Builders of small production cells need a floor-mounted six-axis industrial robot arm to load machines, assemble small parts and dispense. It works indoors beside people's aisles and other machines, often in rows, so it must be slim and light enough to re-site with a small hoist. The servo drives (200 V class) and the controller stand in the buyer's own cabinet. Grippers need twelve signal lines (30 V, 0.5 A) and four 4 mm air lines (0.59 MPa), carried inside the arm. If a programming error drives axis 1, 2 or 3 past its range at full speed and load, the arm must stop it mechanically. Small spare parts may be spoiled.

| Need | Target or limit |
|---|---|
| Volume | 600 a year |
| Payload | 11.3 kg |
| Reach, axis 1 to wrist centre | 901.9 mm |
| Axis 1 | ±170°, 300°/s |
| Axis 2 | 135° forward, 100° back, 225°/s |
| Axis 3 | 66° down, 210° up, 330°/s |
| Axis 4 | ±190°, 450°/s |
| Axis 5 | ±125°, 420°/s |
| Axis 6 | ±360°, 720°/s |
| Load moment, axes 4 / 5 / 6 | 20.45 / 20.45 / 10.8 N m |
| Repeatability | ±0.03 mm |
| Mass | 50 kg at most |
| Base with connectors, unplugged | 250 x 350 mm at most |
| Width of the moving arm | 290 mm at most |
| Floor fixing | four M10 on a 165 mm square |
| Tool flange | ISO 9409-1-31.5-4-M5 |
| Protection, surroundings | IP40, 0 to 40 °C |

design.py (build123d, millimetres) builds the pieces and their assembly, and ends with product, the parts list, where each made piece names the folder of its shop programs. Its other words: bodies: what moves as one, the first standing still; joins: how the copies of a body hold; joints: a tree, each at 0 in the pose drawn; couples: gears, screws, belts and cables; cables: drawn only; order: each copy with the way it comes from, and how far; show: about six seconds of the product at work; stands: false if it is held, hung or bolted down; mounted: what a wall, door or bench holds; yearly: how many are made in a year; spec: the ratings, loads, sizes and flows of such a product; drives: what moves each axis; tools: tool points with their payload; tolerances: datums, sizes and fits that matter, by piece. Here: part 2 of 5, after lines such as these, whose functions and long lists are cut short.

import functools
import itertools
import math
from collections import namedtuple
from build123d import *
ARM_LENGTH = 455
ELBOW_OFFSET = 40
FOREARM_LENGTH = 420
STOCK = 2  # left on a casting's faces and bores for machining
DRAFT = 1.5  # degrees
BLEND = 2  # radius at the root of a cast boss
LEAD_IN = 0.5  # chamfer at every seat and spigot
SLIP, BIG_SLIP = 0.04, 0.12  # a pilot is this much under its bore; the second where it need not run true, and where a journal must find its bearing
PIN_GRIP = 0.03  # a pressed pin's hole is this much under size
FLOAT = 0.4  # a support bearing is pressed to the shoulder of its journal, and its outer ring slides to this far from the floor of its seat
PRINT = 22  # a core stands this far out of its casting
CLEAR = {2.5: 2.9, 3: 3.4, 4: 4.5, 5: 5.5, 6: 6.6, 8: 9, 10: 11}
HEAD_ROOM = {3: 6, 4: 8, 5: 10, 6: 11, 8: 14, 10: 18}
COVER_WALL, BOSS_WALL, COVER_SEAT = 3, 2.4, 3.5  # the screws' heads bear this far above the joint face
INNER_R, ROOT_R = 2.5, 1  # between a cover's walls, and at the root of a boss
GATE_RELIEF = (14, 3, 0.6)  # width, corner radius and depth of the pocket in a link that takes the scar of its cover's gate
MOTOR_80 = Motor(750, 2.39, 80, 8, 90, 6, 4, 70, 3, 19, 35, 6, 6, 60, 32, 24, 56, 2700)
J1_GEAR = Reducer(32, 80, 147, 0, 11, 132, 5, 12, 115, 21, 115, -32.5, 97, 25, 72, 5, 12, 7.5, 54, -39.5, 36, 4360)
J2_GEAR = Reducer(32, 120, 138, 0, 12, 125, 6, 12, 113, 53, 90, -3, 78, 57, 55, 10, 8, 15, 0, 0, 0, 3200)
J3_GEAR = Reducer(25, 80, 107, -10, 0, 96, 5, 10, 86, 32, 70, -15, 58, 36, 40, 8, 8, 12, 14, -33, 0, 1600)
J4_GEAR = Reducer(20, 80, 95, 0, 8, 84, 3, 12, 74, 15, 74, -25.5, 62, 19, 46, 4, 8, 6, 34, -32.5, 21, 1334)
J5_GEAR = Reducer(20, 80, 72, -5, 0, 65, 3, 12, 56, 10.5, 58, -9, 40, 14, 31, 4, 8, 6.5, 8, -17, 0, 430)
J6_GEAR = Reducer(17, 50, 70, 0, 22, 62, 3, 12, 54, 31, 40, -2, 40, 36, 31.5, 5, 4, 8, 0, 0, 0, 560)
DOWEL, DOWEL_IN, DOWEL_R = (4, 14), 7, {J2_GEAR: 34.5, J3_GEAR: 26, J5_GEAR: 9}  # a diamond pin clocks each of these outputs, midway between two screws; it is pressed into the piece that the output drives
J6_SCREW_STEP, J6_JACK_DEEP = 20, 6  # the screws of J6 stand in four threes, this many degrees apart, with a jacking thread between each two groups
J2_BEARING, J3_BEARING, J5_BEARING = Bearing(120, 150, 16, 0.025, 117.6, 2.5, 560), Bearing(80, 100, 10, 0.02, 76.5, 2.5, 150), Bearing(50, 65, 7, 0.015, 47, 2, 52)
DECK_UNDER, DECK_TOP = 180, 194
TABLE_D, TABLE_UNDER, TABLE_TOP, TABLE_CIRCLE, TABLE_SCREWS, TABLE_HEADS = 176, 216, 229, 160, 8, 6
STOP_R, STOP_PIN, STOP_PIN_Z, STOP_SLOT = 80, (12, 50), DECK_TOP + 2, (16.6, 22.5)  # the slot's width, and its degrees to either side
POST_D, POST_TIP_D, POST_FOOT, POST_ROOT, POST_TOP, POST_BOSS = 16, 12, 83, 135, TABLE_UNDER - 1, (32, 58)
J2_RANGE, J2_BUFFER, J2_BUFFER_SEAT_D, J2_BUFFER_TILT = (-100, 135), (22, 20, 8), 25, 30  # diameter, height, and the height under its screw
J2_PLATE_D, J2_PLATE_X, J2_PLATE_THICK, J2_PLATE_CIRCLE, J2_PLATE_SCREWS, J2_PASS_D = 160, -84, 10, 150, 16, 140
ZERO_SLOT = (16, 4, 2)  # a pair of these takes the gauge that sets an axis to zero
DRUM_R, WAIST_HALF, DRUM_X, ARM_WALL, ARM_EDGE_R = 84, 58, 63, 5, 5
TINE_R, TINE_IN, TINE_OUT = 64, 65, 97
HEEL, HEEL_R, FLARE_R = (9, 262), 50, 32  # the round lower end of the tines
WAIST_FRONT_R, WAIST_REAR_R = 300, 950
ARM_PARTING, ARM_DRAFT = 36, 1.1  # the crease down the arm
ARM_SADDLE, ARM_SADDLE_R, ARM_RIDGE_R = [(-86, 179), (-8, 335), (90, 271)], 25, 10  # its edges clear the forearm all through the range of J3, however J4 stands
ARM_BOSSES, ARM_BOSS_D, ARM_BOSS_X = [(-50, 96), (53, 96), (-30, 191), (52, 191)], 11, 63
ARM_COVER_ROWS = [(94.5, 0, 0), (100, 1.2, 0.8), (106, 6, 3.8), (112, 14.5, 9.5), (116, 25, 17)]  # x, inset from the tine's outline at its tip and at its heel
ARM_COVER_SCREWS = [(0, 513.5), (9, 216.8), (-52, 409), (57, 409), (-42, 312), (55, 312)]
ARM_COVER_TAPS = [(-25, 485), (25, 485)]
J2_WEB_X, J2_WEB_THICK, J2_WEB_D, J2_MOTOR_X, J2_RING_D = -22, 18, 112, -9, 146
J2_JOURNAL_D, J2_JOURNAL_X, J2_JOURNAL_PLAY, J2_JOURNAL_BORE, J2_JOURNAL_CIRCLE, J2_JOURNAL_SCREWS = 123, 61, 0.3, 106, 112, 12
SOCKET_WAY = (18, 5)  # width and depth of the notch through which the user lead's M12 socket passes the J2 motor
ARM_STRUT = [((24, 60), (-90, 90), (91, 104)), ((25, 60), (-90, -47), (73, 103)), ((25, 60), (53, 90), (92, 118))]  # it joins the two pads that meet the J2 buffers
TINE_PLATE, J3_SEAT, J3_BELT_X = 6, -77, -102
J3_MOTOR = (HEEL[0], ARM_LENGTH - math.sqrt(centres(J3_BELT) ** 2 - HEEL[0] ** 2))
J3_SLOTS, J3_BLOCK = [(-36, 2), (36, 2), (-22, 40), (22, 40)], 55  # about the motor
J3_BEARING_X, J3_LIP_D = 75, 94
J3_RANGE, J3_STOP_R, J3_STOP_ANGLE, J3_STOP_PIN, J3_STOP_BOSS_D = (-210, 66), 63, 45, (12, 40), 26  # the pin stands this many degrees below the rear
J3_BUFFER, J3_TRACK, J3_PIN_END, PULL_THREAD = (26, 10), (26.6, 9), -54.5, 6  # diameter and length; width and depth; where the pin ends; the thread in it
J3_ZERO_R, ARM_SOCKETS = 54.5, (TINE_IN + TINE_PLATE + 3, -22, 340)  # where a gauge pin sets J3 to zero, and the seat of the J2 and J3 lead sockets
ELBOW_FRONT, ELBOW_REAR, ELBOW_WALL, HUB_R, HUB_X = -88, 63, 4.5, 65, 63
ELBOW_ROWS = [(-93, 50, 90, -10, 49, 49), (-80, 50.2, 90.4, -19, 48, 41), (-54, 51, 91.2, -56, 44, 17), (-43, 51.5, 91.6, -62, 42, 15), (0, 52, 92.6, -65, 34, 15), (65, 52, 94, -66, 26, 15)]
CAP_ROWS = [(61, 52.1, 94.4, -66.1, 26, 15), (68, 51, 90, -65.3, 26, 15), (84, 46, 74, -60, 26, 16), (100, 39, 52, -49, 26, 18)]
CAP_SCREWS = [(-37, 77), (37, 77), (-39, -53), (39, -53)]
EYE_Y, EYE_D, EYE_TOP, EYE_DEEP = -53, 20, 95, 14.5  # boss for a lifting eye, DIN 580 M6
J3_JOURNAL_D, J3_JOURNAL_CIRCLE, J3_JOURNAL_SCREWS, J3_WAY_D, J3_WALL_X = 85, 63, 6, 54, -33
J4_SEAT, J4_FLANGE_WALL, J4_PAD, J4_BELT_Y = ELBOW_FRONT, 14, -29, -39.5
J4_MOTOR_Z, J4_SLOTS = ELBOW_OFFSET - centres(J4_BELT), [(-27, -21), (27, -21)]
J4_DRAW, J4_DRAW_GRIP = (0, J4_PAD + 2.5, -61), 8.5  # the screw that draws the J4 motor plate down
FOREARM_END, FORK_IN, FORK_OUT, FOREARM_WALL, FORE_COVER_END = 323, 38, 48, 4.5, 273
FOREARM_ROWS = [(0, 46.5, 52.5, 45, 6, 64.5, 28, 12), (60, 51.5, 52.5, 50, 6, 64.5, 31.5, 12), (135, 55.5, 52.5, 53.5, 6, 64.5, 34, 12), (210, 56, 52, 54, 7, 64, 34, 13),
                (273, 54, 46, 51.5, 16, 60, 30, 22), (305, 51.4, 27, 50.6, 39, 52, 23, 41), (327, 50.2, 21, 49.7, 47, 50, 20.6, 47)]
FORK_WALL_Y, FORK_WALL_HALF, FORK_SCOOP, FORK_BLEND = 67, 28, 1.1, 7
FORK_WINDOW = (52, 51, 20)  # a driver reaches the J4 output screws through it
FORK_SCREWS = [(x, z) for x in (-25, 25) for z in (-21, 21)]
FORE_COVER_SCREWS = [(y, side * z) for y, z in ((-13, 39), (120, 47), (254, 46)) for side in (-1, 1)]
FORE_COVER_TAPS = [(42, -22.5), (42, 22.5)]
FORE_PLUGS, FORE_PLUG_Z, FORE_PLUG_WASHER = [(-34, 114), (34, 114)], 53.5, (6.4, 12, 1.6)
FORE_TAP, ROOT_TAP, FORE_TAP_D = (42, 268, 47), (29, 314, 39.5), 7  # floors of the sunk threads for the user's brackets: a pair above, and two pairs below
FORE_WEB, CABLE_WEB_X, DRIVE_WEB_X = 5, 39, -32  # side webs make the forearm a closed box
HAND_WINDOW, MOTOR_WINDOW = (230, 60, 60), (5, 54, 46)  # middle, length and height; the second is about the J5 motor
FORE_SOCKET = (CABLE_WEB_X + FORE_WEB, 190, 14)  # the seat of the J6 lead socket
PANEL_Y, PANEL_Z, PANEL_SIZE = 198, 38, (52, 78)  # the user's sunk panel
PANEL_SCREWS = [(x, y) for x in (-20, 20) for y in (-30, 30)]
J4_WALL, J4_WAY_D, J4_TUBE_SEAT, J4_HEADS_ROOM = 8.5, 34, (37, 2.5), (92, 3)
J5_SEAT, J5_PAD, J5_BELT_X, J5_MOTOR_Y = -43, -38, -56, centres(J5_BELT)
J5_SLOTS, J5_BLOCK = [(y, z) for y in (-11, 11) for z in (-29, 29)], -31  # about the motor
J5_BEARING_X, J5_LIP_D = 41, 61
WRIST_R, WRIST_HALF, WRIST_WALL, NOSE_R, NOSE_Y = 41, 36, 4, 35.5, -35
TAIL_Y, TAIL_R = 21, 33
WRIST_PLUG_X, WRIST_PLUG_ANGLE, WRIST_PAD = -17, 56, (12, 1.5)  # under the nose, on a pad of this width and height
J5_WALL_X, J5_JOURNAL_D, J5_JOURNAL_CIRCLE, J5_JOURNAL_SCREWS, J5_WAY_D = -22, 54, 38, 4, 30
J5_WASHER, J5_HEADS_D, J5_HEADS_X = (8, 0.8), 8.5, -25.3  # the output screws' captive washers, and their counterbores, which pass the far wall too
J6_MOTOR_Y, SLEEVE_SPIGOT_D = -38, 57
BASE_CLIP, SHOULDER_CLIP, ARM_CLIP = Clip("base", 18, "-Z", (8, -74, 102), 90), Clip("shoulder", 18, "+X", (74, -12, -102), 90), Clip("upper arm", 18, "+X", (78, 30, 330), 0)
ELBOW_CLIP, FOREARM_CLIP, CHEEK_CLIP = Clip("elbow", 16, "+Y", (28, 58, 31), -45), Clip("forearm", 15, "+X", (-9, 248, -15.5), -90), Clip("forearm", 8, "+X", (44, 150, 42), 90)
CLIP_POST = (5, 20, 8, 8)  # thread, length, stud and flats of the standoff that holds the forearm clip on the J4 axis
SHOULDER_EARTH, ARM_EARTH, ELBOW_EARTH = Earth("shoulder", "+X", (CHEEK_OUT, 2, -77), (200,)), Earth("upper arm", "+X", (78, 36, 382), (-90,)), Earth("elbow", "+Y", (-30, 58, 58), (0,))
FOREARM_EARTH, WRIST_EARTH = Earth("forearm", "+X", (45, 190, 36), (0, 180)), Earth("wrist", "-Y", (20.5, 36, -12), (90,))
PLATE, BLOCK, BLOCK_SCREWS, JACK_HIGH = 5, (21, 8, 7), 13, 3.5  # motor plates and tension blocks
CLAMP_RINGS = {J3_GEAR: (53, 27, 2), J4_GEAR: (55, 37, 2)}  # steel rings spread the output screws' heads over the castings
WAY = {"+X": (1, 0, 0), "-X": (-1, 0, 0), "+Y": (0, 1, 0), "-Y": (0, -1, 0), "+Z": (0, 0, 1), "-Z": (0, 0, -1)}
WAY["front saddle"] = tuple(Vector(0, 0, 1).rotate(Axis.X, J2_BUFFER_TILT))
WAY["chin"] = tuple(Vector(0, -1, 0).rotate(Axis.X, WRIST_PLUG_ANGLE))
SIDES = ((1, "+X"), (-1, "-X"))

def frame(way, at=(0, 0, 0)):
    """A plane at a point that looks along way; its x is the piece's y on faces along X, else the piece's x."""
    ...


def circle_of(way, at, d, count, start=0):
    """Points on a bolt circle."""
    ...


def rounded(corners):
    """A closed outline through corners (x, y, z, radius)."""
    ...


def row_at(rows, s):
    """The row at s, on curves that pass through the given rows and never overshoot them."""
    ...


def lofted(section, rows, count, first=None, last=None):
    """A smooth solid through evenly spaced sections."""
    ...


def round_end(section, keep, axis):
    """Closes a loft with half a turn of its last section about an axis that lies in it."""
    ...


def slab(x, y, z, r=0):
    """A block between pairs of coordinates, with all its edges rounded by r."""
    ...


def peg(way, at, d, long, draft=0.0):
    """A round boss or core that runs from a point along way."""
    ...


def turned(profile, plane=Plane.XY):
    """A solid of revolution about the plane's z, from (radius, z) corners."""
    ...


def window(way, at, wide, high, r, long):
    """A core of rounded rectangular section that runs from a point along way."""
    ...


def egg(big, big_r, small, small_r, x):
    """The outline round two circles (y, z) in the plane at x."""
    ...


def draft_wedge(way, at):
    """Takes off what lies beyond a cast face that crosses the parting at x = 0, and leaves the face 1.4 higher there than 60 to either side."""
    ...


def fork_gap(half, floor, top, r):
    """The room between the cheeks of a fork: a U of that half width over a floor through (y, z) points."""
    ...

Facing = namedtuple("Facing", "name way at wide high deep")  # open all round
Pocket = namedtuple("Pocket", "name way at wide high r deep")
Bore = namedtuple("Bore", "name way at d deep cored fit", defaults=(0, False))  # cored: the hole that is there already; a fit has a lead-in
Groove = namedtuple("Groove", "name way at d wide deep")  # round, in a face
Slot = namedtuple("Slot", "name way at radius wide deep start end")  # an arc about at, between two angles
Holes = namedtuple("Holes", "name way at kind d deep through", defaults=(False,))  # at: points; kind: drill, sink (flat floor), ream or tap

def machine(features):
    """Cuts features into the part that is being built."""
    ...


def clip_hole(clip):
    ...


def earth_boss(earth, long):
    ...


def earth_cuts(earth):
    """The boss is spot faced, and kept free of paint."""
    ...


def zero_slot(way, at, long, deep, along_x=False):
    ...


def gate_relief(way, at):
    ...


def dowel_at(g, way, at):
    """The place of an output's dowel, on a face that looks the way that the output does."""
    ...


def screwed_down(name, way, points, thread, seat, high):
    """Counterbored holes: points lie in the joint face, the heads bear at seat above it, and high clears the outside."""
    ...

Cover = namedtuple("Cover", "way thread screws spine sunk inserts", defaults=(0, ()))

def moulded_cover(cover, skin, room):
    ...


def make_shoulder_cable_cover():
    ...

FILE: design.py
def make_shoulder_drive_cover():
    return mirror(make_shoulder_cable_cover(), Plane.YZ)


# ================================================================ upper arm and its covers
def arm_outline(x, grow):
    """Side view: from the drum a straight run and a hollow sweep lead up to the heel on either side, then straight flanks to the round tip."""
    top, heel = Vector(0, 0, ARM_LENGTH), Vector(0, *HEEL)
    along, lean = (heel - top).normalized(), (TINE_R - HEEL_R) / (heel - top).length
    flanks = []
    for side, sweep in ((1, WAIST_REAR_R), (-1, WAIST_FRONT_R)):
        out = along * lean + Vector(0, -along.Z, along.Y) * side * math.sqrt(1 - lean**2)
        centre = heel + out * (HEEL_R + sweep)
        run = centre.normalized().rotate(Axis.X, -side * math.degrees(math.acos((DRUM_R + sweep) / centre.length)))
        sweeps = [centre - way.normalized() * (sweep - grow) for way in (run, run + out, out)]
        flanks.append([p + Vector(x, 0, 0) for p in (run * (DRUM_R + grow), *sweeps, top + out * (TINE_R + grow))])
    rear, front = flanks
    return Wire([*(edge for p in flanks for edge in (Edge.make_line(*p[:2]), Edge.make_three_point_arc(*p[1:4]), Edge.make_line(*p[3:]))),
                 Edge.make_three_point_arc(rear[4], (x, 0, ARM_LENGTH + TINE_R + grow), front[4]), Edge.make_three_point_arc(front[0], (x, 0, -DRUM_R - grow), rear[0])])


def tine_outline(x, tip_inset, heel_inset):
    return egg((0, ARM_LENGTH), TINE_R - tip_inset, HEEL, HEEL_R - heel_inset, x)


@functools.cache
def arm_skin():
    wide, slope = TINE_OUT + STOCK, math.tan(math.radians(ARM_DRAFT))
    crown = (TINE_OUT + ARM_PARTING) * slope
    heel = HEEL_R + 2.5
    with BuildPart() as scoop:  # the waist's side, which flares out to the heel
        with BuildSketch(Plane((0, *HEEL), (0, 1, 0), (0, 0, -1))):
            with BuildLine():
                flare = ThreePointArc((heel, wide + 1), (heel + 0.36 * FLARE_R, WAIST_HALF + 0.31 * FLARE_R), (heel + 1.2 * FLARE_R, WAIST_HALF))
                Polyline(flare @ 1, (400, WAIST_HALF), (400, wide + 1), flare @ 0)
            make_face()
        revolve(axis=Axis((0, *HEEL), (-1, 0, 0)), revolution_arc=180)
    with BuildPart() as skin:
        parting = Face(arm_outline(ARM_PARTING, crown))
        extrude(parting, amount=wide + ARM_PARTING, dir=(-1, 0, 0), taper=ARM_DRAFT)
        extrude(parting, amount=wide - ARM_PARTING, dir=(1, 0, 0), taper=math.degrees(math.atan(crown / (TINE_OUT - ARM_PARTING))))
        add([scoop.part, scoop.part.mirror(Plane.YZ)], mode=Mode.SUBTRACT)
        fillet([e for e in skin.edges() if abs(abs(e.center().X) - WAIST_HALF) < 0.01 and e.center().Z < 120], ARM_EDGE_R)
        add(peg("+X", (WAIST_HALF - 2, 0, 0), 2 * DRUM_R - 12, DRUM_X + STOCK - WAIST_HALF + 2, 3))
        add([peg("+X", (50, y, z), ARM_BOSS_D + 1, ARM_BOSS_X + STOCK - 50, 2) for y, z in ARM_BOSSES])
        fillet(skin.edges(Select.NEW), 0.75 * BLEND)
    return skin.part


@functools.cache
def arm_gap():
    gap = fork_gap(TINE_IN, ARM_SADDLE, ARM_LENGTH + TINE_R + PRINT, ARM_SADDLE_R)
    y, z = ARM_SADDLE[1]
    return gap.fillet(ARM_RIDGE_R, [e for e in gap.edges() if abs(e.center().Y - y) < 0.01 and e.center().Z < z + ARM_SADDLE_R])


J3_STOP_AT = circle_of("-X", (-TINE_OUT, 0, ARM_LENGTH), 2 * J3_STOP_R, 1, J3_STOP_ANGLE)[0]


@functools.cache
def arm_room():
    inner, wide = WAIST_HALF - ARM_WALL, TINE_OUT + STOCK
    with BuildPart() as room:
        extrude(Face(arm_outline(-inner, 1 - ARM_WALL)), amount=2 * inner, dir=(1, 0, 0))
        fillet(room.edges().filter_by(Axis.X, reverse=True), 5)
        add(fork_gap(TINE_IN + ARM_WALL, [(y + 0.3 * ARM_WALL, z - 1.85 * ARM_WALL) for y, z in ARM_SADDLE], 600, ARM_SADDLE_R), mode=Mode.SUBTRACT)
        add(peg("+X", (J2_WEB_X - STOCK, 0, 0), 2 * DRUM_R - 4, J2_WEB_THICK + STOCK), mode=Mode.SUBTRACT)  # the web that carries the J2 reducer
        add(peg("+X", (inner - 3, 0, 0), 146, 20), mode=Mode.SUBTRACT)  # the ring that carries the journal
        add([peg("+X", (47, y, z), ARM_BOSS_D + 2, 10) for y, z in ARM_BOSSES], mode=Mode.SUBTRACT)
        add([slab(*block, 4) for block in ARM_STRUT], mode=Mode.SUBTRACT)
        add(peg("+X", (-30, 0, 0), J2_WEB_D - 2 * STOCK, 30))
        add(peg("-X", (8 - inner, 0, 0), J2_RING_D - 2 * STOCK, PRINT + 14, DRAFT))
        add(peg("+X", (inner - 8, 0, 0), J2_JOURNAL_BORE - 2 * STOCK, PRINT + 20, DRAFT))
        for side, way in SIDES:
            with BuildPart(mode=Mode.PRIVATE) as pocket:
                extrude(Face(tine_outline(side * (TINE_IN + TINE_PLATE), ARM_WALL, ARM_WALL)), amount=wide + PRINT - TINE_IN - TINE_PLATE, dir=(side, 0, 0), taper=DRAFT)
                add([peg(way, (side * TINE_IN, y, z), 9.5, wide - TINE_IN + 0.3) for y, z in ARM_COVER_SCREWS], mode=Mode.SUBTRACT)
                ring = STOCK - J3_SEAT if side < 0 else J3_BEARING_X + J3_BEARING.wide + 1
                add(peg(way, (side * TINE_IN, 0, ARM_LENGTH), 2 * TINE_R - 4, ring - TINE_IN), mode=Mode.SUBTRACT)
                if side < 0:
                    add(slab((-TINE_IN, J3_SEAT - STOCK), (-70, 70), (200, J3_MOTOR[1] + 66)), mode=Mode.SUBTRACT)  # pad for the J3 motor plate
                    add(peg(way, (-TINE_IN, *J3_STOP_AT[1:]), J3_STOP_BOSS_D, wide - TINE_IN + 0.3), mode=Mode.SUBTRACT)
                else:
                    add([peg("-X", ARM_CLIP.at, 14, 10), window("-X", ARM_SOCKETS, 22, 14, 5, 6), earth_boss(ARM_EARTH, 10)], mode=Mode.SUBTRACT)
            add(pocket.part)
            add(peg(way, (side * (TINE_IN - 6), 0, ARM_LENGTH), (J3_GEAR.front_d if side < 0 else J3_LIP_D) - 2 * STOCK, 34))
        add(window("-X", (-40, J3_MOTOR[0], J3_MOTOR[1] - 1), 63, 69, 10, 42))
        add(window("+X", (40, HEEL[0], HEEL[1] - 3), 64, 66, 22, 36))
    return room.part


J3_PLATE_SCREWS = [(J3_SEAT, J3_MOTOR[0] + y, J3_MOTOR[1] + z) for y, z in J3_SLOTS]
J3_BLOCK_AT = (J3_SEAT, J3_MOTOR[0], J3_MOTOR[1] + J3_BLOCK)
J2_JOURNAL_HOLES = circle_of("+X", (J2_JOURNAL_X, 0, 0), J2_JOURNAL_CIRCLE, J2_JOURNAL_SCREWS, 180 / J2_JOURNAL_SCREWS)
ARM_CUTS = [
    *[cut for side, way in SIDES for cut in (
        Facing("cover seat", way, (side * (TINE_OUT + STOCK + 0.5), 0, 365), 150, 330, STOCK + 0.5),
        gate_relief(way, (side * TINE_OUT, TINE_R - 1, ARM_LENGTH)),
        Holes("cover screws", way, [(side * TINE_OUT, y, z) for y, z in ARM_COVER_SCREWS], "tap", 4, 8))],
    *[Pocket("bracket boss", "+X", (ARM_BOSS_X + STOCK, y, z), 20, 20, 8, STOCK) for y, z in ARM_BOSSES],
    Holes("bracket bosses", "+X", [(ARM_BOSS_X, y, z) for y, z in ARM_BOSSES], "tap", 6, 10),
    Pocket("gate", "+X", (WAIST_HALF, 0, -DRUM_R - 11.6), 46, 20, 10, WAIST_HALF - ARM_PARTING + 14),  # a flat where the gate is taken off
    Bore("journal face", "+X", (DRUM_X + STOCK, 0, 0), 2 * DRUM_R - 4, STOCK, J2_JOURNAL_BORE - 8),
    Bore("J2 journal seat", "+X", (DRUM_X, 0, 0), J2_JOURNAL_D, DRUM_X - J2_JOURNAL_X, J2_JOURNAL_BORE - 8, True),
    Bore("way for the cable guide", "+X", (J2_JOURNAL_X, 0, 0), J2_JOURNAL_BORE, 12, J2_JOURNAL_BORE - 8),
    Pocket("way for the user socket", "+X", (J2_JOURNAL_X, 0, -J2_JOURNAL_BORE / 2), SOCKET_WAY[0], 2 * SOCKET_WAY[1], 4, 12),
    Holes("J2 journal screws", "+X", J2_JOURNAL_HOLES, "tap", 3, 7.5),
    Bore("J3 bearing seat", "+X", (J3_BEARING_X + J3_BEARING.wide + 1, 0, ARM_LENGTH), J3_BEARING.outer + SLIP, J3_BEARING.wide + 1 + FLOAT, J3_LIP_D - 2 * STOCK, True),
    Bore("J3 journal way", "+X", (J3_BEARING_X - FLOAT, 0, ARM_LENGTH), J3_LIP_D, J3_BEARING_X - TINE_IN + 1, J3_LIP_D - 2 * STOCK),
    clip_hole(ARM_CLIP),
    *earth_cuts(ARM_EARTH),
    Holes("lead sockets", "+X", [ARM_SOCKETS], "tap", 4, ARM_SOCKETS[0] - TINE_IN, True),
    Holes("zero pin hole", "+X", [(J3_BEARING_X + J3_BEARING.wide + 1, J3_ZERO_R, ARM_LENGTH)], "ream", ZERO_SLOT[1], J3_BEARING_X + J3_BEARING.wide + 1 - TINE_IN, True),
    Bore("seal ring seat", "-X", (-WAIST_HALF, 0, 0), J2_RING_D, 7, J2_RING_D - 8, True),
    Bore("J2 reducer face", "-X", (J2_WEB_X - STOCK, 0, 0), J2_PASS_D, STOCK, J2_WEB_D - 2 * STOCK),
    Bore("J2 adapter seat", "-X", (J2_WEB_X, 0, 0), J2_WEB_D, J2_WEB_THICK + 1, J2_WEB_D - 2 * STOCK, True),
    Holes("J2 reducer screws", "-X", circle_of("-X", (J2_WEB_X, 0, 0), J2_GEAR.circle, J2_GEAR.screws), "tap", J2_GEAR.screw, J2_WEB_THICK, True),
    Bore("J3 reducer face", "-X", (-TINE_OUT, 0, ARM_LENGTH), J3_GEAR.flange_d + 1, TINE_OUT + J3_SEAT, J3_GEAR.front_d - 2 * STOCK),
    Bore("J3 reducer seat", "-X", (J3_SEAT, 0, ARM_LENGTH), J3_GEAR.front_d, -J3_SEAT - TINE_IN + 1, J3_GEAR.front_d - 2 * STOCK, True),
    Holes("J3 reducer screws", "-X", circle_of("-X", (J3_SEAT, 0, ARM_LENGTH), J3_GEAR.circle, J3_GEAR.screws), "tap", J3_GEAR.screw, -J3_SEAT - TINE_IN, True),
    Holes("J3 stop pin", "-X", [J3_STOP_AT], "ream", J3_STOP_PIN[0] - PIN_GRIP, TINE_OUT - TINE_IN, True),
    Pocket("J3 motor plate seat", "-X", (-TINE_OUT, J3_MOTOR[0], J3_MOTOR[1] + 17), 85, 106, 30, TINE_OUT + J3_SEAT),
    Holes("J3 motor plate screws", "-X", J3_PLATE_SCREWS, "tap", 4, 8.2),
    Holes("tension block screws", "-X", circle_of("-X", J3_BLOCK_AT, BLOCK_SCREWS, 2), "tap", 3, 7),
    zero_slot("-X", (-WAIST_HALF, ZERO_SLOT[2] - DRUM_R - 4.5, 0), 8, ZERO_SLOT[0] / 2 + 3, True),
]


def make_upper_arm():
    with BuildPart() as arm:
        add(arm_skin())
        add(arm_gap(), mode=Mode.SUBTRACT)
        add(arm_room(), mode=Mode.SUBTRACT)
        machine(ARM_CUTS)
    return arm.part


ARM_COVER = Cover("+X", 4, [(TINE_OUT, *p) for p in ARM_COVER_SCREWS], [(TINE_OUT, *HEEL), (TINE_OUT, 0, ARM_LENGTH)], inserts=[(ARM_COVER_ROWS[-1][0], *p) for p in ARM_COVER_TAPS])


def arm_cover_body(wall=0.0):
    rows = [(x - wall * k / 4 - bool(wall) * (k == 0), *(inset + wall * (1 - k / 6) for inset in insets)) for k, (x, *insets) in enumerate(ARM_COVER_ROWS)]
    body = Solid.make_loft([tine_outline(*row) for row in rows])
    return body.fillet(4 * COVER_WALL, body.faces().sort_by(Axis.X)[-1].edges()) if wall else body


@functools.cache
def make_arm_cable_cover():
    return moulded_cover(ARM_COVER, arm_cover_body(), arm_cover_body(COVER_WALL))


def make_arm_belt_cover():
    return mirror(make_arm_cable_cover(), Plane.YZ)


# ================================================================ elbow and its cap
def elbow_section(y, half, top, bottom, top_r, bottom_r, wall=0.0, floor=1.0):
    half, top, bottom, lean, keel = half - wall, top - wall, bottom + wall * floor, 0.022 * half, 0.045 * half
    return rounded([(0, y, top, 0), (half, y, top - lean, top_r - wall - lean), (half, y, bottom + keel, bottom_r - wall - keel), (0, y, bottom, 0),
                    (-half, y, bottom + keel, bottom_r - wall - keel), (-half, y, top - lean, top_r - wall - lean)])


@functools.cache
def elbow_skin():
    with BuildPart() as skin:
        add(lofted(elbow_section, ELBOW_ROWS, 16, last=ELBOW_REAR + 2 * STOCK))
        half = [(HUB_R + 0.1, HUB_X - 1.5), (HUB_R - 2, HUB_X + STOCK), (0, HUB_X + STOCK)]
        add(turned([*((r, -x) for r, x in half[::-1]), (HUB_R + 1.4, 0), *half], frame("+X")))  # both hubs
        add([draft_wedge("-Y", (0, ELBOW_FRONT - STOCK, 0)), draft_wedge("+Y", (0, ELBOW_REAR + STOCK, 0))], mode=Mode.SUBTRACT)
        add(peg("+Z", (0, EYE_Y, 86), EYE_D, EYE_TOP + STOCK - 86, 3))
        fillet(skin.edges(Select.NEW), BLEND)
    return skin.part


J3_FACE_X = J3_SEAT + J3_GEAR.out_z

@functools.cache
def elbow_room():
    wall = functools.partial(elbow_section, wall=ELBOW_WALL)
    with BuildPart() as room:
        add(lofted(lambda y, *row: wall(y, *row, floor=1 + max(0, -45 - y) / 12), ELBOW_ROWS, 13, J4_SEAT + J4_FLANGE_WALL, ELBOW_REAR + 16))
        add(turned([(0, 70), (50, 70), (50, 40), (47, 37), (35, 37), (32, -J3_WALL_X - STOCK), (0, -J3_WALL_X - STOCK)], frame("-X")), mode=Mode.SUBTRACT)  # the wall that takes the J3 output
        add(slab((-60, 60), (J4_PAD - 11, J4_PAD + STOCK), (-70, J4_MOTOR_Z - 16)) - peg("+Y", (0, -50, J4_MOTOR_Z), 54, 40), mode=Mode.SUBTRACT)  # the web for the J4 motor plate
        add([slab((x - math.copysign(5.5, x), 2 * x), (ELBOW_REAR - 14, 80), (z - math.copysign(5.5, z), 2 * z), 5) for x, z in CAP_SCREWS], mode=Mode.SUBTRACT)
        add([peg("+Z", (0, EYE_Y, EYE_TOP - EYE_DEEP - 5.5), 14, 20), peg("-Z", Vector(J4_DRAW) + Vector(0, 0, J4_DRAW_GRIP), 12, 15)], mode=Mode.SUBTRACT)
        add(slab((ELBOW_CLIP.at[0] - 7, 60), (ELBOW_CLIP.at[1] - 13, ELBOW_CLIP.at[1]), (ELBOW_CLIP.at[2] - 6, ELBOW_CLIP.at[2] + 6), 1), mode=Mode.SUBTRACT)
        x, y, z = ELBOW_EARTH.at
        add([earth_boss(ELBOW_EARTH, 12), slab((x, -60), (y - 11, y - 1), (z - 4, z + 4), 1)], mode=Mode.SUBTRACT)
        add(peg("+X", (44, 0, 0), J3_WAY_D - 2 * STOCK + 1, HUB_X + PRINT - 44, DRAFT))
        add(peg("-X", (J3_FACE_X - 4.5, 0, 0), J3_GEAR.front_d - 1, HUB_X + PRINT + J3_FACE_X, DRAFT))
        gear = J4_GEAR.back_d / 2 - STOCK
        add(turned([(0, 60), (gear, 60), (gear, PRINT - ELBOW_FRONT), (0, PRINT - ELBOW_FRONT + 4)], frame("-Y", (0, 0, ELBOW_OFFSET))))
    return room.part


J4_PLATE_SCREWS = [(x, J4_PAD, J4_MOTOR_Z + z) for x, z in J4_SLOTS]
J3_OUTPUT_HOLES = circle_of("+X", (J3_WALL_X, 0, 0), J3_GEAR.out_circle, J3_GEAR.out_screws)
J3_JOURNAL_HOLES = circle_of("+X", (HUB_X - 2, 0, 0), J3_JOURNAL_CIRCLE, J3_JOURNAL_SCREWS)
# Seen from the drive side, the stop pin moves on along the hub by the angle of J3; the track ends 0.3 degrees past the range.
J3_TRACK_ANGLES = [J3_STOP_ANGLE + end for end in J3_RANGE]
ELBOW_CUTS = [
    Facing("cap face", "+Y", (0, ELBOW_REAR + 2 * STOCK, 17), 130, 190, 2 * STOCK),
    Pocket("J4 motor plate seat", "+Y", (0, J4_PAD + STOCK, J4_MOTOR_Z - 22.5), 73, 20, 10, STOCK),
    gate_relief("+Y", (0, ELBOW_REAR, ELBOW_ROWS[-1][3] + 2)),
    Holes("cap screws", "+Y", [(x, ELBOW_REAR, z) for x, z in CAP_SCREWS], "tap", 4, 8),
    clip_hole(ELBOW_CLIP),
    *earth_cuts(ELBOW_EARTH),
    *[Facing("hub", way, (side * (HUB_X + STOCK), 0, 0), 2 * HUB_R + 4, 2 * HUB_R + 4, STOCK) for side, way in SIDES],
    Bore("J3 journal seat", "+X", (HUB_X, 0, 0), J3_JOURNAL_D, 2, J3_WAY_D - 6, True),
    Bore("cable way", "+X", (HUB_X - 2, 0, 0), J3_WAY_D, 18, J3_WAY_D - 6),
    Bore("seat of the J3 output screws", "+X", (J3_WALL_X + STOCK, 0, 0), J3_WAY_D - 0.4, STOCK),
    Holes("J3 journal screws", "+X", J3_JOURNAL_HOLES, "tap", 4, 8),
    Holes("zero pin hole", "+X", [(HUB_X, J3_ZERO_R, 0)], "ream", ZERO_SLOT[1], 6),
    Bore("room for the J3 reducer", "-X", (-HUB_X, 0, 0), J3_GEAR.front_d + 2, HUB_X + J3_FACE_X - 2.5),
    Bore("J3 output seat", "-X", (J3_FACE_X - 2.5, 0, 0), J3_GEAR.out_d + SLIP, 2.5, 0, True),
    Holes("J3 output screws", "-X", [(J3_FACE_X, y, z) for _, y, z in J3_OUTPUT_HOLES], "drill", CLEAR[J3_GEAR.out_screw], J3_WALL_X - J3_FACE_X + STOCK, True),
    Holes("J3 output dowel", "-X", dowel_at(J3_GEAR, "+X", (J3_FACE_X, 0, 0)), "ream", DOWEL[0] - PIN_GRIP, J3_WALL_X - J3_FACE_X + STOCK, True),
    Slot("stop track", "-X", (-HUB_X, 0, 0), J3_STOP_R, *J3_TRACK, *J3_TRACK_ANGLES),
    Facing("J4 reducer face", "-Y", (0, ELBOW_FRONT - 2 * STOCK, ELBOW_OFFSET), 112, 112, 2 * STOCK),
    Bore("J4 reducer seat", "-Y", (0, J4_SEAT, ELBOW_OFFSET), J4_GEAR.back_d, J4_FLANGE_WALL + 1, J4_GEAR.back_d - 2 * STOCK, True),
    Holes("J4 reducer screws", "-Y", circle_of("-Y", (0, J4_SEAT, ELBOW_OFFSET), J4_GEAR.circle, J4_GEAR.screws), "tap", J4_GEAR.screw, 9.5),
    Pocket("lifting eye boss", "+Z", (0, EYE_Y, EYE_TOP + STOCK), 28, 28, 10, STOCK),
    Holes("lifting eye", "+Z", [(0, EYE_Y, EYE_TOP)], "tap", 6, EYE_DEEP),
    zero_slot("+Z", (0, ELBOW_FRONT + 3, ELBOW_ROWS[0][2] + 1), ZERO_SLOT[0], ZERO_SLOT[2] + 1),
    Holes("draw screw's head", "-Z", [(*J4_DRAW[:2], J4_DRAW[2] - 4)], "sink", HEAD_ROOM[3], 4),
    Holes("draw screw", "-Z", [J4_DRAW], "drill", CLEAR[3], J4_DRAW_GRIP, True),
]
ELBOW_JIG = [Holes("J4 motor plate screws", "+Y", J4_PLATE_SCREWS, "tap", 4, 11, True)]


def make_elbow_housing():
    with BuildPart() as elbow:
        add(elbow_skin())
        add(elbow_room(), mode=Mode.SUBTRACT)
        machine(ELBOW_CUTS + ELBOW_JIG)
    return elbow.part


CAP = Cover("+Y", 4, [(x, ELBOW_REAR, z) for x, z in CAP_SCREWS], [(side * CAP_ROWS[0][1], ELBOW_REAR, 0) for side in (-1, 1)])


def elbow_cap_body(wall=0.0):
    def section(y, half, top, bottom, top_r, bottom_r):
        """The steeper a wall runs in, the further its inside lies from it."""
        side, roof, floor = (wall * math.hypot(1, b - a) for a, b in zip(*(row_at(CAP_ROWS, y + step)[1:4] for step in (-0.5, 0.5))))
        if not wall:
            return elbow_section(y, half, top, bottom, top_r, bottom_r)
        right = [(half - side, y, top - roof - 0.015 * half, top_r - wall), (half - side, y, bottom + floor + 0.03 * half, bottom_r - wall)]
        return rounded(right + [(-x, y, z, r) for x, y, z, r in right[::-1]])

    body = lofted(section, CAP_ROWS, 6, CAP_ROWS[0][0] - bool(wall), CAP_ROWS[-1][0] - wall)
    return body.fillet(INNER_R, body.faces().sort_by(Axis.Y)[-1].edges()) if wall else body


def make_elbow_cap():
    return moulded_cover(CAP, elbow_cap_body(), elbow_cap_body(COVER_WALL))


# ================================================================ forearm and its covers
def forearm_section(y, crown, edge_x, edge_z, edge_r, side_x, side_z, side_r, wall=0.0):
    right = [(edge_x - wall / 2, edge_z - wall, max(edge_r - wall, 3)), (side_x - wall, side_z - wall / 4, side_r - wall * 1.2)]
    right += [(x, -z, r) for x, z, r in right[::-1]]
    return rounded([(0, y, crown - wall, 0), *[(x, y, z, r) for x, z, r in right], (0, y, wall - crown, 0), *[(-x, y, z, r) for x, z, r in right[::-1]]])


@functools.cache
def forearm_body(wall=0.0, end=None):
    """The forearm with both its covers, or the room inside them."""
    section = functools.partial(forearm_section, wall=wall)
    return lofted(section, FOREARM_ROWS, 27, last=end).fuse(round_end(section(*FOREARM_ROWS[0]), Plane.XY, Axis.X))


def beyond_seam(side, x, end):
    """All that lies outside x and ahead of a cover's rear end, which leans by the draft."""
    return Solid.extrude(Face(rounded([(side * x, -60, -70, 0), (side * 80, -60, -70, 0), (side * 80, end[1], -70, 0), (side * x, end[0], -70, 0)])), (0, 0, 140))


@functools.cache
def forearm_skin():
    with BuildPart() as skin:
        add(forearm_body())
        add(draft_wedge("+Y", (0, FOREARM_END + STOCK, 0)), mode=Mode.SUBTRACT)
        add([beyond_seam(side, FORK_OUT + STOCK, (FORE_COVER_END - STOCK, FORE_COVER_END - 1)) for side in (-1, 1)], mode=Mode.SUBTRACT)
    return skin.part


def fork_outline(x, grow):
    scoop = 75 - FORK_WALL_HALF
    corners = [(-65, 75, 0), (FORK_WALL_Y + FORK_SCOOP * scoop, 75, 0), (FORK_WALL_Y, FORK_WALL_HALF, 12)]
    corners += [(y, -z, r) for y, z, r in corners[::-1]]
    return rounded([(x, y + grow, z, r) for y, z, r in corners])


@functools.cache
def forearm_gap():
    gap = Solid.extrude(Face(fork_outline(-FORK_IN, 0)), (2 * FORK_IN, 0, 0))
    return gap.fillet(FORK_BLEND, [e for e in gap.edges().filter_by(Axis.X, reverse=True) if e.center().Y > FORK_WALL_Y - 1])


J4_FACE_Y = FOREARM_LENGTH + J4_SEAT - J4_GEAR.out_z
CLIP_POST_AT = (FOREARM_CLIP.at[0] - CLIP_POST[1], *FOREARM_CLIP.at[1:])


def fore_taps(way, tap, lift=0):
    x, y, z = tap
    return [(side * x, y, (z + lift) * WAY[way][2]) for side in (-1, 1)]


def forearm_webs():
    """The drive side's web has a hole for the J5 motor and leans out to the sill; the cable side's has a window for a hand as well."""
    inner, outer, front, sill = DRIVE_WEB_X, DRIVE_WEB_X - FORE_WEB, FORK_WALL_Y + 3, FORE_COVER_END - 9
    with BuildPart(mode=Mode.PRIVATE) as webs:
        with BuildSketch(Plane.XY.offset(-70)):
            Polygon((outer, front), (inner, front), (inner, sill - 6), (-43, sill + 10), (-48, sill + 10), (-43, sill), (outer, sill - 8), align=None)
            with Locations((CABLE_WEB_X, front)):
                Rectangle(FORE_WEB, sill + 4 - front, align=Align.MIN)
        extrude(amount=140)
        add(slab((J5_PAD - STOCK, J5_PAD + 11), (J5_MOTOR_Y - 20, J5_MOTOR_Y + 20), (-37, 37), 2))  # ledges for the J5 motor plate
        add(slab((J5_PAD - STOCK, J5_PAD + 11), (J5_MOTOR_Y + J5_BLOCK - 6, J5_MOTOR_Y), (-12, 12), 2))  # and for the tension block
        add([peg("-X", CLIP_POST_AT, 12, 6), peg("-X", FORE_SOCKET, 11, 10), peg("-X", CHEEK_CLIP.at, 10, 10), earth_boss(FOREARM_EARTH, 12)])
        add([window("+X", (-50, J5_MOTOR_Y + MOTOR_WINDOW[0], 0), *MOTOR_WINDOW[1:], 6, 100), window("+X", (30, HAND_WINDOW[0], 0), *HAND_WINDOW[1:], 14, 20)], mode=Mode.SUBTRACT)
    return webs.part


@functools.cache
def forearm_room():
    reach, inner_end, webs = FORK_OUT + STOCK + 0.3, J4_FACE_Y - J4_WALL - STOCK, forearm_webs()
    with BuildPart() as room:
        add(forearm_body(FOREARM_WALL, inner_end))
        add([beyond_seam(side, reach, (FORE_COVER_END - 9, FORE_COVER_END - 9)) for side in (-1, 1)], mode=Mode.SUBTRACT)
        add([slab((side * 42, side * 80), (FORE_COVER_END - 10, 330), (-70, 70)) for side in (-1, 1)], mode=Mode.SUBTRACT)  # sills behind the covers
        add([slab((side * 38, side * 80), (inner_end - 14, 330), (-70, 70), 3) for side in (-1, 1)], mode=Mode.SUBTRACT)  # pads through which the end wall feeds them
        add(Solid.extrude(Face(fork_outline(J5_SEAT - 1, 8)), (2 - 2 * J5_SEAT, 0, 0)), mode=Mode.SUBTRACT)  # cheeks and the wall between them
        add(peg("+X", (FORK_IN, 0, 0), 84, FORK_OUT + STOCK + 1 - FORK_IN), mode=Mode.SUBTRACT)  # the ring round the bearing
        add(peg("-X", (-FORK_IN, 0, 0), 80, STOCK - J5_SEAT - FORK_IN), mode=Mode.SUBTRACT)  # the pad for the reducer
        add(webs, mode=Mode.SUBTRACT)
        add([peg(way, p, FORE_TAP_D + 4, 20) for way in ("+Z", "-Z") for p in fore_taps(way, FORE_TAP, -10)], mode=Mode.SUBTRACT)
        add([peg(way, (side * 37, y, z + math.copysign(1, z)), 10, 15) for side, way in SIDES for y, z in FORE_COVER_SCREWS], mode=Mode.SUBTRACT)
        add([peg("+Z", (x, y, 38), 13, 20) for x, y in FORE_PLUGS], mode=Mode.SUBTRACT)
        add(window("+Z", (0, PANEL_Y, PANEL_Z - 8), PANEL_SIZE[0] + 10, PANEL_SIZE[1] + 10, 12, 40), mode=Mode.SUBTRACT)  # the tub of the user's panel
        add(window("+Z", (0, PANEL_Y, 20), PANEL_SIZE[0] - 20, PANEL_SIZE[1] - 14, 8, 18))
        add(window("+Z", (0, PANEL_Y, PANEL_Z + STOCK - 2.1), PANEL_SIZE[0] - 20, PANEL_SIZE[1] - 14, 8, 22))
        add(window("+Y", (0, FORK_WALL_Y - 5, 0), *FORK_WINDOW, 20))
        way_r = J4_WAY_D / 2 - STOCK
        add(turned([(0, inner_end - 5), (way_r, inner_end - 5), (way_r, FOREARM_END + PRINT), (0, FOREARM_END + PRINT + 3)], frame("+Y")))
        add([peg(way, (side * (FORK_IN - 5), 0, 0), 52.5, 20 + PRINT, DRAFT) for side, way in SIDES])
    return room.part


J5_PLATE_SCREWS = [(J5_PAD, J5_MOTOR_Y + y, z) for y, z in J5_SLOTS]
J5_BLOCK_AT = (J5_PAD, J5_MOTOR_Y + J5_BLOCK, 0)
J4_OUTPUT_HOLES = circle_of("+Y", (0, J4_FACE_Y, 0), J4_GEAR.out_circle, J4_GEAR.out_screws, 180 / J4_GEAR.out_screws)
FOREARM_BACK_FACE = Bore("seat of the J4 output screws", "-Y", (0, J4_FACE_Y - J4_WALL - STOCK - 0.5, 0), CLAMP_RINGS[J4_GEAR][0] + 1, STOCK + 0.5)
FOREARM_CUTS = [
    *[cut for side, way in SIDES for cut in (
        Pocket("cover seat", way, (side * (FORK_OUT + 14), FORE_COVER_END - 170, 0), 340, 140, 10, 14),
        gate_relief(way, (side * FORK_OUT, FORE_COVER_END - GATE_RELIEF[0] / 2, 0)),
        Holes("cover screws", way, [(side * FORK_OUT, y, z) for y, z in FORE_COVER_SCREWS], "tap", 3, 6))],
    Bore("J5 bearing seat", "+X", (FORK_OUT, 0, 0), J5_BEARING.outer + SLIP, FORK_OUT - J5_BEARING_X + FLOAT, 50, True),
    Bore("J5 journal way", "+X", (J5_BEARING_X - FLOAT, 0, 0), J5_LIP_D, J5_BEARING_X - FORK_IN + 1, 50),
    clip_hole(CHEEK_CLIP),
    *earth_cuts(FOREARM_EARTH),
    Holes("lead socket", "+X", [FORE_SOCKET], "tap", 4, 10, True),
    Bore("J5 reducer face", "-X", (-FORK_OUT, 0, 0), J5_GEAR.flange_d + 1, FORK_OUT + J5_SEAT, 50),
    Bore("J5 reducer seat", "-X", (J5_SEAT, 0, 0), J5_GEAR.front_d, -J5_SEAT - FORK_IN + 1, 50, True),
    Holes("J5 reducer screws", "-X", circle_of("-X", (J5_SEAT, 0, 0), J5_GEAR.circle, J5_GEAR.screws), "tap", J5_GEAR.screw, -J5_SEAT - FORK_IN, True),
    Pocket("J5 motor plate seat", "-X", (J5_PAD - STOCK - 1, J5_MOTOR_Y - 9, 0), 66, 80, 8, STOCK + 1),
    Holes("J5 motor plate screws", "-X", J5_PLATE_SCREWS, "tap", 4, 11, True),
    Holes("tension block screws", "-X", circle_of("-X", J5_BLOCK_AT, BLOCK_SCREWS, 2, 90), "tap", 3, 7),
    Pocket("panel recess", "+Z", (0, PANEL_Y, 57), PANEL_SIZE[0] + 1, PANEL_SIZE[1] + 1, 8, 57 - PANEL_Z),
    Holes("panel screws", "+Z", [(x, PANEL_Y + y, PANEL_Z) for x, y in PANEL_SCREWS], "tap", 3, 8, True),
    Holes("plug seats", "+Z", [(x, y, FORE_PLUG_Z + 2) for x, y in FORE_PLUGS], "sink", FORE_PLUG_WASHER[1] + 1, 2),
    Holes("plugs", "+Z", [(x, y, FORE_PLUG_Z) for x, y in FORE_PLUGS], "tap", 6, 9.5),
    zero_slot("+Z", (0, FOREARM_END - 3, FOREARM_ROWS[-1][1] + 1), ZERO_SLOT[0], ZERO_SLOT[2] + 1),
    zero_slot("+Z", (-FORK_IN, 0, FOREARM_ROWS[0][1]), ZERO_SLOT[0], ZERO_SLOT[2] + 1, True),
    *[cut for way, tap in (("+Z", FORE_TAP), ("-Z", FORE_TAP), ("-Z", ROOT_TAP)) for cut in (
        Holes("bracket seats", way, fore_taps(way, tap, 8), "sink", FORE_TAP_D, 8), Holes("brackets", way, fore_taps(way, tap), "tap", 3, 6))],
    Facing("end face", "+Y", (0, FOREARM_END + 2 * STOCK, 0), 112, 112, 2 * STOCK),
    Bore("room for the J4 flange screws", "+Y", (0, FOREARM_END, 0), *J4_HEADS_ROOM, J4_WAY_D - 2 * STOCK),
    Bore("room for the J4 reducer", "+Y", (0, FOREARM_END - J4_HEADS_ROOM[1], 0), J4_GEAR.front_d + 2, FOREARM_END - J4_HEADS_ROOM[1] - J4_FACE_Y - 3, J4_WAY_D - 2 * STOCK),
    Bore("J4 output seat", "+Y", (0, J4_FACE_Y + 3, 0), J4_GEAR.out_d, 3, J4_WAY_D - 2 * STOCK, True),
    Bore("seat of the cable tube", "+Y", (0, J4_FACE_Y, 0), *J4_TUBE_SEAT, J4_WAY_D - 2 * STOCK, True),
    Bore("cable way", "+Y", (0, J4_FACE_Y - J4_TUBE_SEAT[1], 0), J4_WAY_D, J4_WALL + STOCK, J4_WAY_D - 2 * STOCK),
    Holes("J4 output screws", "+Y", J4_OUTPUT_HOLES, "drill", CLEAR[J4_GEAR.out_screw], J4_WALL + STOCK, True),
]
FOREARM_JIG = [Holes("fork plate screws", "-Y", [(x, FORK_WALL_Y, z) for x, z in FORK_SCREWS], "tap", 3, 5.5),
               Holes("clip post", "+X", [CLIP_POST_AT], "tap", CLIP_POST[0], CLIP_POST_AT[0] - DRIVE_WEB_X + FORE_WEB, True)]


def make_forearm():
    with BuildPart() as forearm:
        add(forearm_skin())
        add(forearm_gap(), mode=Mode.SUBTRACT)
        add(forearm_room(), mode=Mode.SUBTRACT)
        machine([*FOREARM_CUTS, FOREARM_BACK_FACE, *FOREARM_JIG])
    return forearm.part


FORE_COVER = Cover("+X", 3, [(FORK_OUT, *p) for p in FORE_COVER_SCREWS], [(FORK_OUT, y, 0) for y in (0, FORE_COVER_END)], inserts=[(FOREARM_ROWS[0][5], *p) for p in FORE_COVER_TAPS])


def forearm_cover_body(wall=0.0):
    body = (forearm_body(wall, 300) if wall else forearm_body()) & beyond_seam(1, FORK_OUT - STOCK - bool(wall), (FORE_COVER_END - wall - 0.3, FORE_COVER_END - wall - 1.1))
    return body.fillet(INNER_R, body.faces().sort_by(Axis.Y)[-1].edges().filter_by(lambda e: e.center().X > FORK_OUT)) if wall else body


def make_forearm_cover():
    return moulded_cover(FORE_COVER, forearm_cover_body(), forearm_cover_body(COVER_WALL))


# ================================================================ wrist body
J5_CORED_D = J5_GEAR.out_circle - J5_HEADS_D - 1.5  # the counterbores start in solid metal


@functools.cache
def wrist_skin():
    with BuildPart() as skin:
        extrude(Face(egg((0, 0), WRIST_R + 0.5, (TAIL_Y, 0), TAIL_R + 0.5, 0)), amount=WRIST_HALF, both=True, taper=DRAFT)
        fillet([e for e in skin.edges() if abs(e.center().X) > WRIST_HALF - 0.1], 4)
        add(peg("-Y", (0, -8, 0), 2 * NOSE_R, -NOSE_Y + STOCK - 6))
        with BuildSketch(Plane((0, 0, 0), WAY["chin"], (1, 0, 0))) as pad:
            with Locations((WRIST_R + 0.5 + WRIST_PAD[1] - 4, 0)):
                RectangleRounded(8, WRIST_PAD[0], 1.5)
        for long in (WRIST_PLUG_X - 6, 6):
            extrude(pad.sketch, amount=long, taper=DRAFT)
        add(draft_wedge("-Y", (0, NOSE_Y - STOCK, 0)), mode=Mode.SUBTRACT)
    return skin.part


@functools.cache
def wrist_room():
    with BuildPart() as room:
        extrude(Face(egg((0, 0), WRIST_R - WRIST_WALL, (TAIL_Y, 0), TAIL_R - WRIST_WALL + 0.5, J5_WALL_X)), amount=29 - J5_WALL_X, dir=(1, 0, 0))
        add(slab((-50, 50), (-60, -22), (-50, 50)), mode=Mode.SUBTRACT)  # the nose
        add(window("-Y", (3, -10, 0), 50, 44, 9, PRINT - NOSE_Y - 10))
        x, y, z = WRIST_EARTH.at
        add([earth_boss(WRIST_EARTH, 14), slab((x, 35), (y + 1, y + 16), (z - 4, z + 4), 1)], mode=Mode.SUBTRACT)
        add(peg("+X", (20, 0, 0), J5_CORED_D, WRIST_HALF + PRINT - 20, DRAFT))
    return room.part


J5_FACE_X = J5_SEAT + J5_GEAR.out_z
J5_OUTPUT_HOLES = circle_of("+X", (J5_HEADS_X, 0, 0), J5_GEAR.out_circle, J5_GEAR.out_screws)
J5_JOURNAL_START = 180 / J5_GEAR.out_screws  # between the counterbores
J5_JOURNAL_HOLES = circle_of("+X", (WRIST_HALF - 1.5, 0, 0), J5_JOURNAL_CIRCLE, J5_JOURNAL_SCREWS, J5_JOURNAL_START)
J6_LONG = (2, 3, 8, 9)  # these of the J6 reducer's screws pass the sleeve and hold it to the wrist


def j6_circle(way, at):
    return [circle_of(way, at, J6_GEAR.circle, 1, 45 + 90 * group + J6_SCREW_STEP * k)[0] for group in range(4) for k in (-1, 0, 1)]


J6_RING = j6_circle("-Y", (0, NOSE_Y, 0))
WRIST_CUTS = [
    Facing("nose", "-Y", (0, NOSE_Y - STOCK - 1.5, 0), 90, 90, STOCK + 1.5),
    Bore("sleeve seat", "-Y", (0, NOSE_Y, 0), SLEEVE_SPIGOT_D, 3, 36, True),
    Holes("sleeve screws", "-Y", [J6_RING[k] for k in J6_LONG], "tap", 3, 10),
    earth_cuts(WRIST_EARTH)[0],
    Holes("heads of the J5 output screws", "+X", [(WRIST_HALF, y, z) for _, y, z in J5_OUTPUT_HOLES], "sink", J5_HEADS_D, WRIST_HALF - J5_HEADS_X),
    Bore("J5 journal seat", "+X", (WRIST_HALF, 0, 0), J5_JOURNAL_D, 1.5, J5_CORED_D - 2, True),
    Bore("cable way", "+X", (WRIST_HALF - 1.5, 0, 0), J5_WAY_D, 7, J5_CORED_D - 2),
    Holes("J5 journal screws", "+X", J5_JOURNAL_HOLES, "tap", 3, 5.5, True),
    Bore("room for the J5 reducer", "-X", (-WRIST_HALF, 0, 0), J5_GEAR.front_d + 2, WRIST_HALF + J5_FACE_X - 2.5),
    Bore("J5 output seat", "-X", (J5_FACE_X - 2.5, 0, 0), J5_GEAR.out_d, 2.5, 0, True),
    Holes("J5 output screws", "-X", [(J5_FACE_X, y, z) for _, y, z in J5_OUTPUT_HOLES], "drill", CLEAR[J5_GEAR.out_screw], J5_WALL_X - J5_FACE_X, True),
    Holes("J5 output dowel", "-X", dowel_at(J5_GEAR, "+X", (J5_FACE_X, 0, 0)), "ream", DOWEL[0] - PIN_GRIP, J5_WALL_X - J5_FACE_X, True),
    zero_slot("+Z", (-WRIST_HALF, 0, WRIST_R + 0.5), ZERO_SLOT[0] + 4, ZERO_SLOT[2] + 1, True),
    zero_slot("+Z", (0, NOSE_Y, NOSE_R + 0.5), ZERO_SLOT[0], ZERO_SLOT[2] + 0.5),  # for J6: the gauge is pinned to the tool flange
]
WRIST_PLUG = tuple(Vector(WRIST_PLUG_X, 0, 0) + Vector(WAY["chin"]) * (WRIST_R + WRIST_PAD[1] + 0.15))
WRIST_JIG = [Holes("plug", "chin", [WRIST_PLUG], "tap", 4, 10.5, True), earth_cuts(WRIST_EARTH)[1]]


def make_wrist_body():
    with BuildPart() as wrist:
        add(wrist_skin())
        add(wrist_room(), mode=Mode.SUBTRACT)
        machine(WRIST_CUTS + WRIST_JIG)
    return wrist.part


# ================================================================ turned pieces
def broken(corners):
    """A turned section from corners (radius, z), chamfered where a third number gives the size."""
    out = []
    for k, (r, z, *size) in enumerate(corners):
        here = Vector(r, z)
        out += [tuple(here + (Vector(*corners[n % len(corners)][:2]) - here).normalized() * size[0])[:2] for n in (k - 1, k + 1)] if size else [(r, z)]
    return out


def turned_piece(section, cuts=()):
    with BuildPart() as piece:
        with BuildSketch(Plane.XZ):
            with BuildLine():
                Polyline(*section, close=True)
            make_face()
        revolve(axis=Axis.Z)
        machine(cuts)
    return piece.part


def bolt_circle(name, z, d, count, thread, deep, start=0):
    """Clearance holes right through a disc whose upper face is at z."""
    return Holes(name, "+Z", circle_of("+Z", (0, 0, z), d, count, start), "drill", CLEAR[thread], deep, True)


C = LEAD_IN
J1_FACE = DECK_TOP + J1_GEAR.out_z
TABLE_THICK, TABLE_RECESS, TABLE_BORE = TABLE_TOP - TABLE_UNDER, J1_FACE - TABLE_UNDER, 46
TUBE_CIRCLE, TUBE_SCREWS = 54, 3
TURNTABLE = broken([(TABLE_BORE / 2, TABLE_RECESS), (J1_GEAR.out_d / 2 + SLIP / 2, TABLE_RECESS), (J1_GEAR.out_d / 2 + SLIP / 2, 0, C), ((TABLE_D - BIG_SLIP) / 2, 0, C), ((TABLE_D - BIG_SLIP) / 2, TABLE_THICK, 1), (TABLE_BORE / 2, TABLE_THICK, C)])
TURNTABLE_CUTS = [bolt_circle("output screws", TABLE_THICK, J1_GEAR.out_circle, J1_GEAR.out_screws, J1_GEAR.out_screw, TABLE_THICK - TABLE_RECESS),
                  bolt_circle("shoulder screws", TABLE_THICK, TABLE_CIRCLE, TABLE_SCREWS, 6, TABLE_THICK, 22.5),
                  Holes("cable tube screws", "+Z", circle_of("+Z", (0, 0, TABLE_THICK), TUBE_CIRCLE, TUBE_SCREWS, 15), "tap", 3, TABLE_THICK - TABLE_RECESS, True),
                  Holes("stop pin", "+Z", [(STOP_R, 0, TABLE_THICK)], "ream", STOP_PIN[0] - PIN_GRIP, TABLE_THICK, True),  # its upper end clocks the shoulder
                  Holes("screw heads", "-Z", circle_of("+Z", (0, 0, 0), TABLE_CIRCLE, TABLE_SCREWS, 22.5), "sink", HEAD_ROOM[6], TABLE_HEADS)]  # they pass over the stop post


def make_turntable():
    return turned_piece(TURNTABLE, TURNTABLE_CUTS)


def post_section(stock=0.0):
    """Its foot is ground to a press fit."""
    r = (POST_D + SLIP) / 2 + stock
    return broken([(0, POST_FOOT), (r, POST_FOOT, C + stock), (r, POST_ROOT), (POST_TIP_D / 2, STOP_PIN_Z), (POST_TIP_D / 2, POST_TOP, 1), (0, POST_TOP)])


def make_stop_post():
    """It tapers, so that it yields along its length and not at one notch."""
    return turned_piece(post_section())


J2_BUFFER_SECTION = broken([(0, 0), (J2_BUFFER[0] / 2, 0, C), (J2_BUFFER[0] / 2, J2_BUFFER[1], C), (0, J2_BUFFER[1])])
J2_BUFFER_CUTS = screwed_down("screw", "+Z", [(0, 0, 0)], 4, J2_BUFFER[2], J2_BUFFER[1])
J3_BUFFER_BORE = J3_STOP_PIN[0] + 0.1
J3_BUFFER_SECTION = broken([(J3_BUFFER_BORE / 2, 0, C), (J3_BUFFER[0] / 2, 0, C), (J3_BUFFER[0] / 2, J3_BUFFER[1], C), (J3_BUFFER_BORE / 2, J3_BUFFER[1], C)])


def make_j2_buffer():
    return turned_piece(J2_BUFFER_SECTION, J2_BUFFER_CUTS)


def make_j3_buffer():
    return turned_piece(J3_BUFFER_SECTION)


J1_TUBE_D, J1_TUBE_BORE, J1_TUBE_LONG, J1_TUBE_FLANGE = J1_GEAR.bore - 2, 29, 96, (62, 3)
J1_TUBE = broken([(J1_TUBE_BORE / 2, -J1_TUBE_LONG, 1), (J1_TUBE_D / 2, -J1_TUBE_LONG, C), (J1_TUBE_D / 2, -5), (TABLE_BORE / 2 - 0.1, -5, C), (TABLE_BORE / 2 - 0.1, 0),
                  (J1_TUBE_FLANGE[0] / 2, 0), (J1_TUBE_FLANGE[0] / 2, J1_TUBE_FLANGE[1], C), (J1_TUBE_BORE / 2, J1_TUBE_FLANGE[1], 2)])
J1_TUBE_CUTS = [bolt_circle("screws", J1_TUBE_FLANGE[1], TUBE_CIRCLE, TUBE_SCREWS, 3, J1_TUBE_FLANGE[1], 15)]


def make_j1_cable_tube():
    return turned_piece(J1_TUBE, J1_TUBE_CUTS)

# Its collar is shut in between the forearm and the reducer's output.
J4_TUBE_D, J4_TUBE_BORE, J4_TUBE_LONG, J4_TUBE_COLLAR = J4_GEAR.bore - 1, 18, 76, J4_TUBE_SEAT[0] - 0.3
J4_TUBE = broken([(J4_TUBE_BORE / 2, -J4_TUBE_LONG, 0.4), (J4_TUBE_D / 2, -J4_TUBE_LONG, 0.3), (J4_TUBE_D / 2, 0), (J4_TUBE_COLLAR / 2, 0), (J4_TUBE_COLLAR / 2, J4_TUBE_SEAT[1], 0.3),
                  ((J4_WAY_D - BIG_SLIP) / 2, J4_TUBE_SEAT[1]), ((J4_WAY_D - BIG_SLIP) / 2, J4_WALL, C), (J4_TUBE_BORE / 2, J4_WALL, 2)])


def make_j4_cable_tube():
    return turned_piece(J4_TUBE)


ADAPTER_FLANGE, J2_ORING, J2_MOTOR_ORING = 5, (100, 2), (75, 1.5)
ADAPTER_LONG = J2_MOTOR_X - J2_WEB_X + ADAPTER_FLANGE
J2_SEAT = J2_WEB_X - ADAPTER_FLANGE


SQUEEZED, RECESS_GAP = 0.77, 0.2  # what is left of an O-ring's cord; a reducer's spigot stays this far from the floor of its recess


def o_ring_groove(ring, z, way="+Z", gap=0.0):
    return Groove("O-ring groove", way, (0, 0, z), ring[0] + ring[1], {2: 2.5, 1.5: 2}[ring[1]], SQUEEZED * ring[1] - gap)


def o_ring_at(unit, ring, z=0.0, side=1):
    """The place of a ring that a unit's face at z presses on."""
    return unit * Pos(0, 0, z + side * SQUEEZED * ring[1] / 2)


def motor_holes(motor, z=0, at=(0, 0)):
    return circle_of("+Z", (*at, z), motor.circle, motor.screws, 45)


ADAPTER_FLOOR = ADAPTER_LONG + J2_GEAR.back - RECESS_GAP
J2_ADAPTER = broken([((MOTOR_80.pilot + SLIP) / 2, 0, C), ((J2_WEB_D - BIG_SLIP) / 2, 0, 1), ((J2_WEB_D - BIG_SLIP) / 2, ADAPTER_LONG - ADAPTER_FLANGE), (J2_GEAR.flange_d / 2, ADAPTER_LONG - ADAPTER_FLANGE, C),
                     (J2_GEAR.flange_d / 2, ADAPTER_LONG, C), ((J2_GEAR.back_d + SLIP) / 2, ADAPTER_LONG, C), ((J2_GEAR.back_d + SLIP) / 2, ADAPTER_FLOOR), ((MOTOR_80.pilot + SLIP) / 2, ADAPTER_FLOOR, C)])
J2_ADAPTER_CUTS = [o_ring_groove(J2_ORING, ADAPTER_LONG), bolt_circle("reducer screws", ADAPTER_LONG, J2_GEAR.circle, J2_GEAR.screws, J2_GEAR.screw, ADAPTER_FLANGE),
                   o_ring_groove(J2_MOTOR_ORING, 0, "-Z"), Holes("motor screws", "-Z", motor_holes(MOTOR_80), "tap", MOTOR_80.screw, 9.5)]
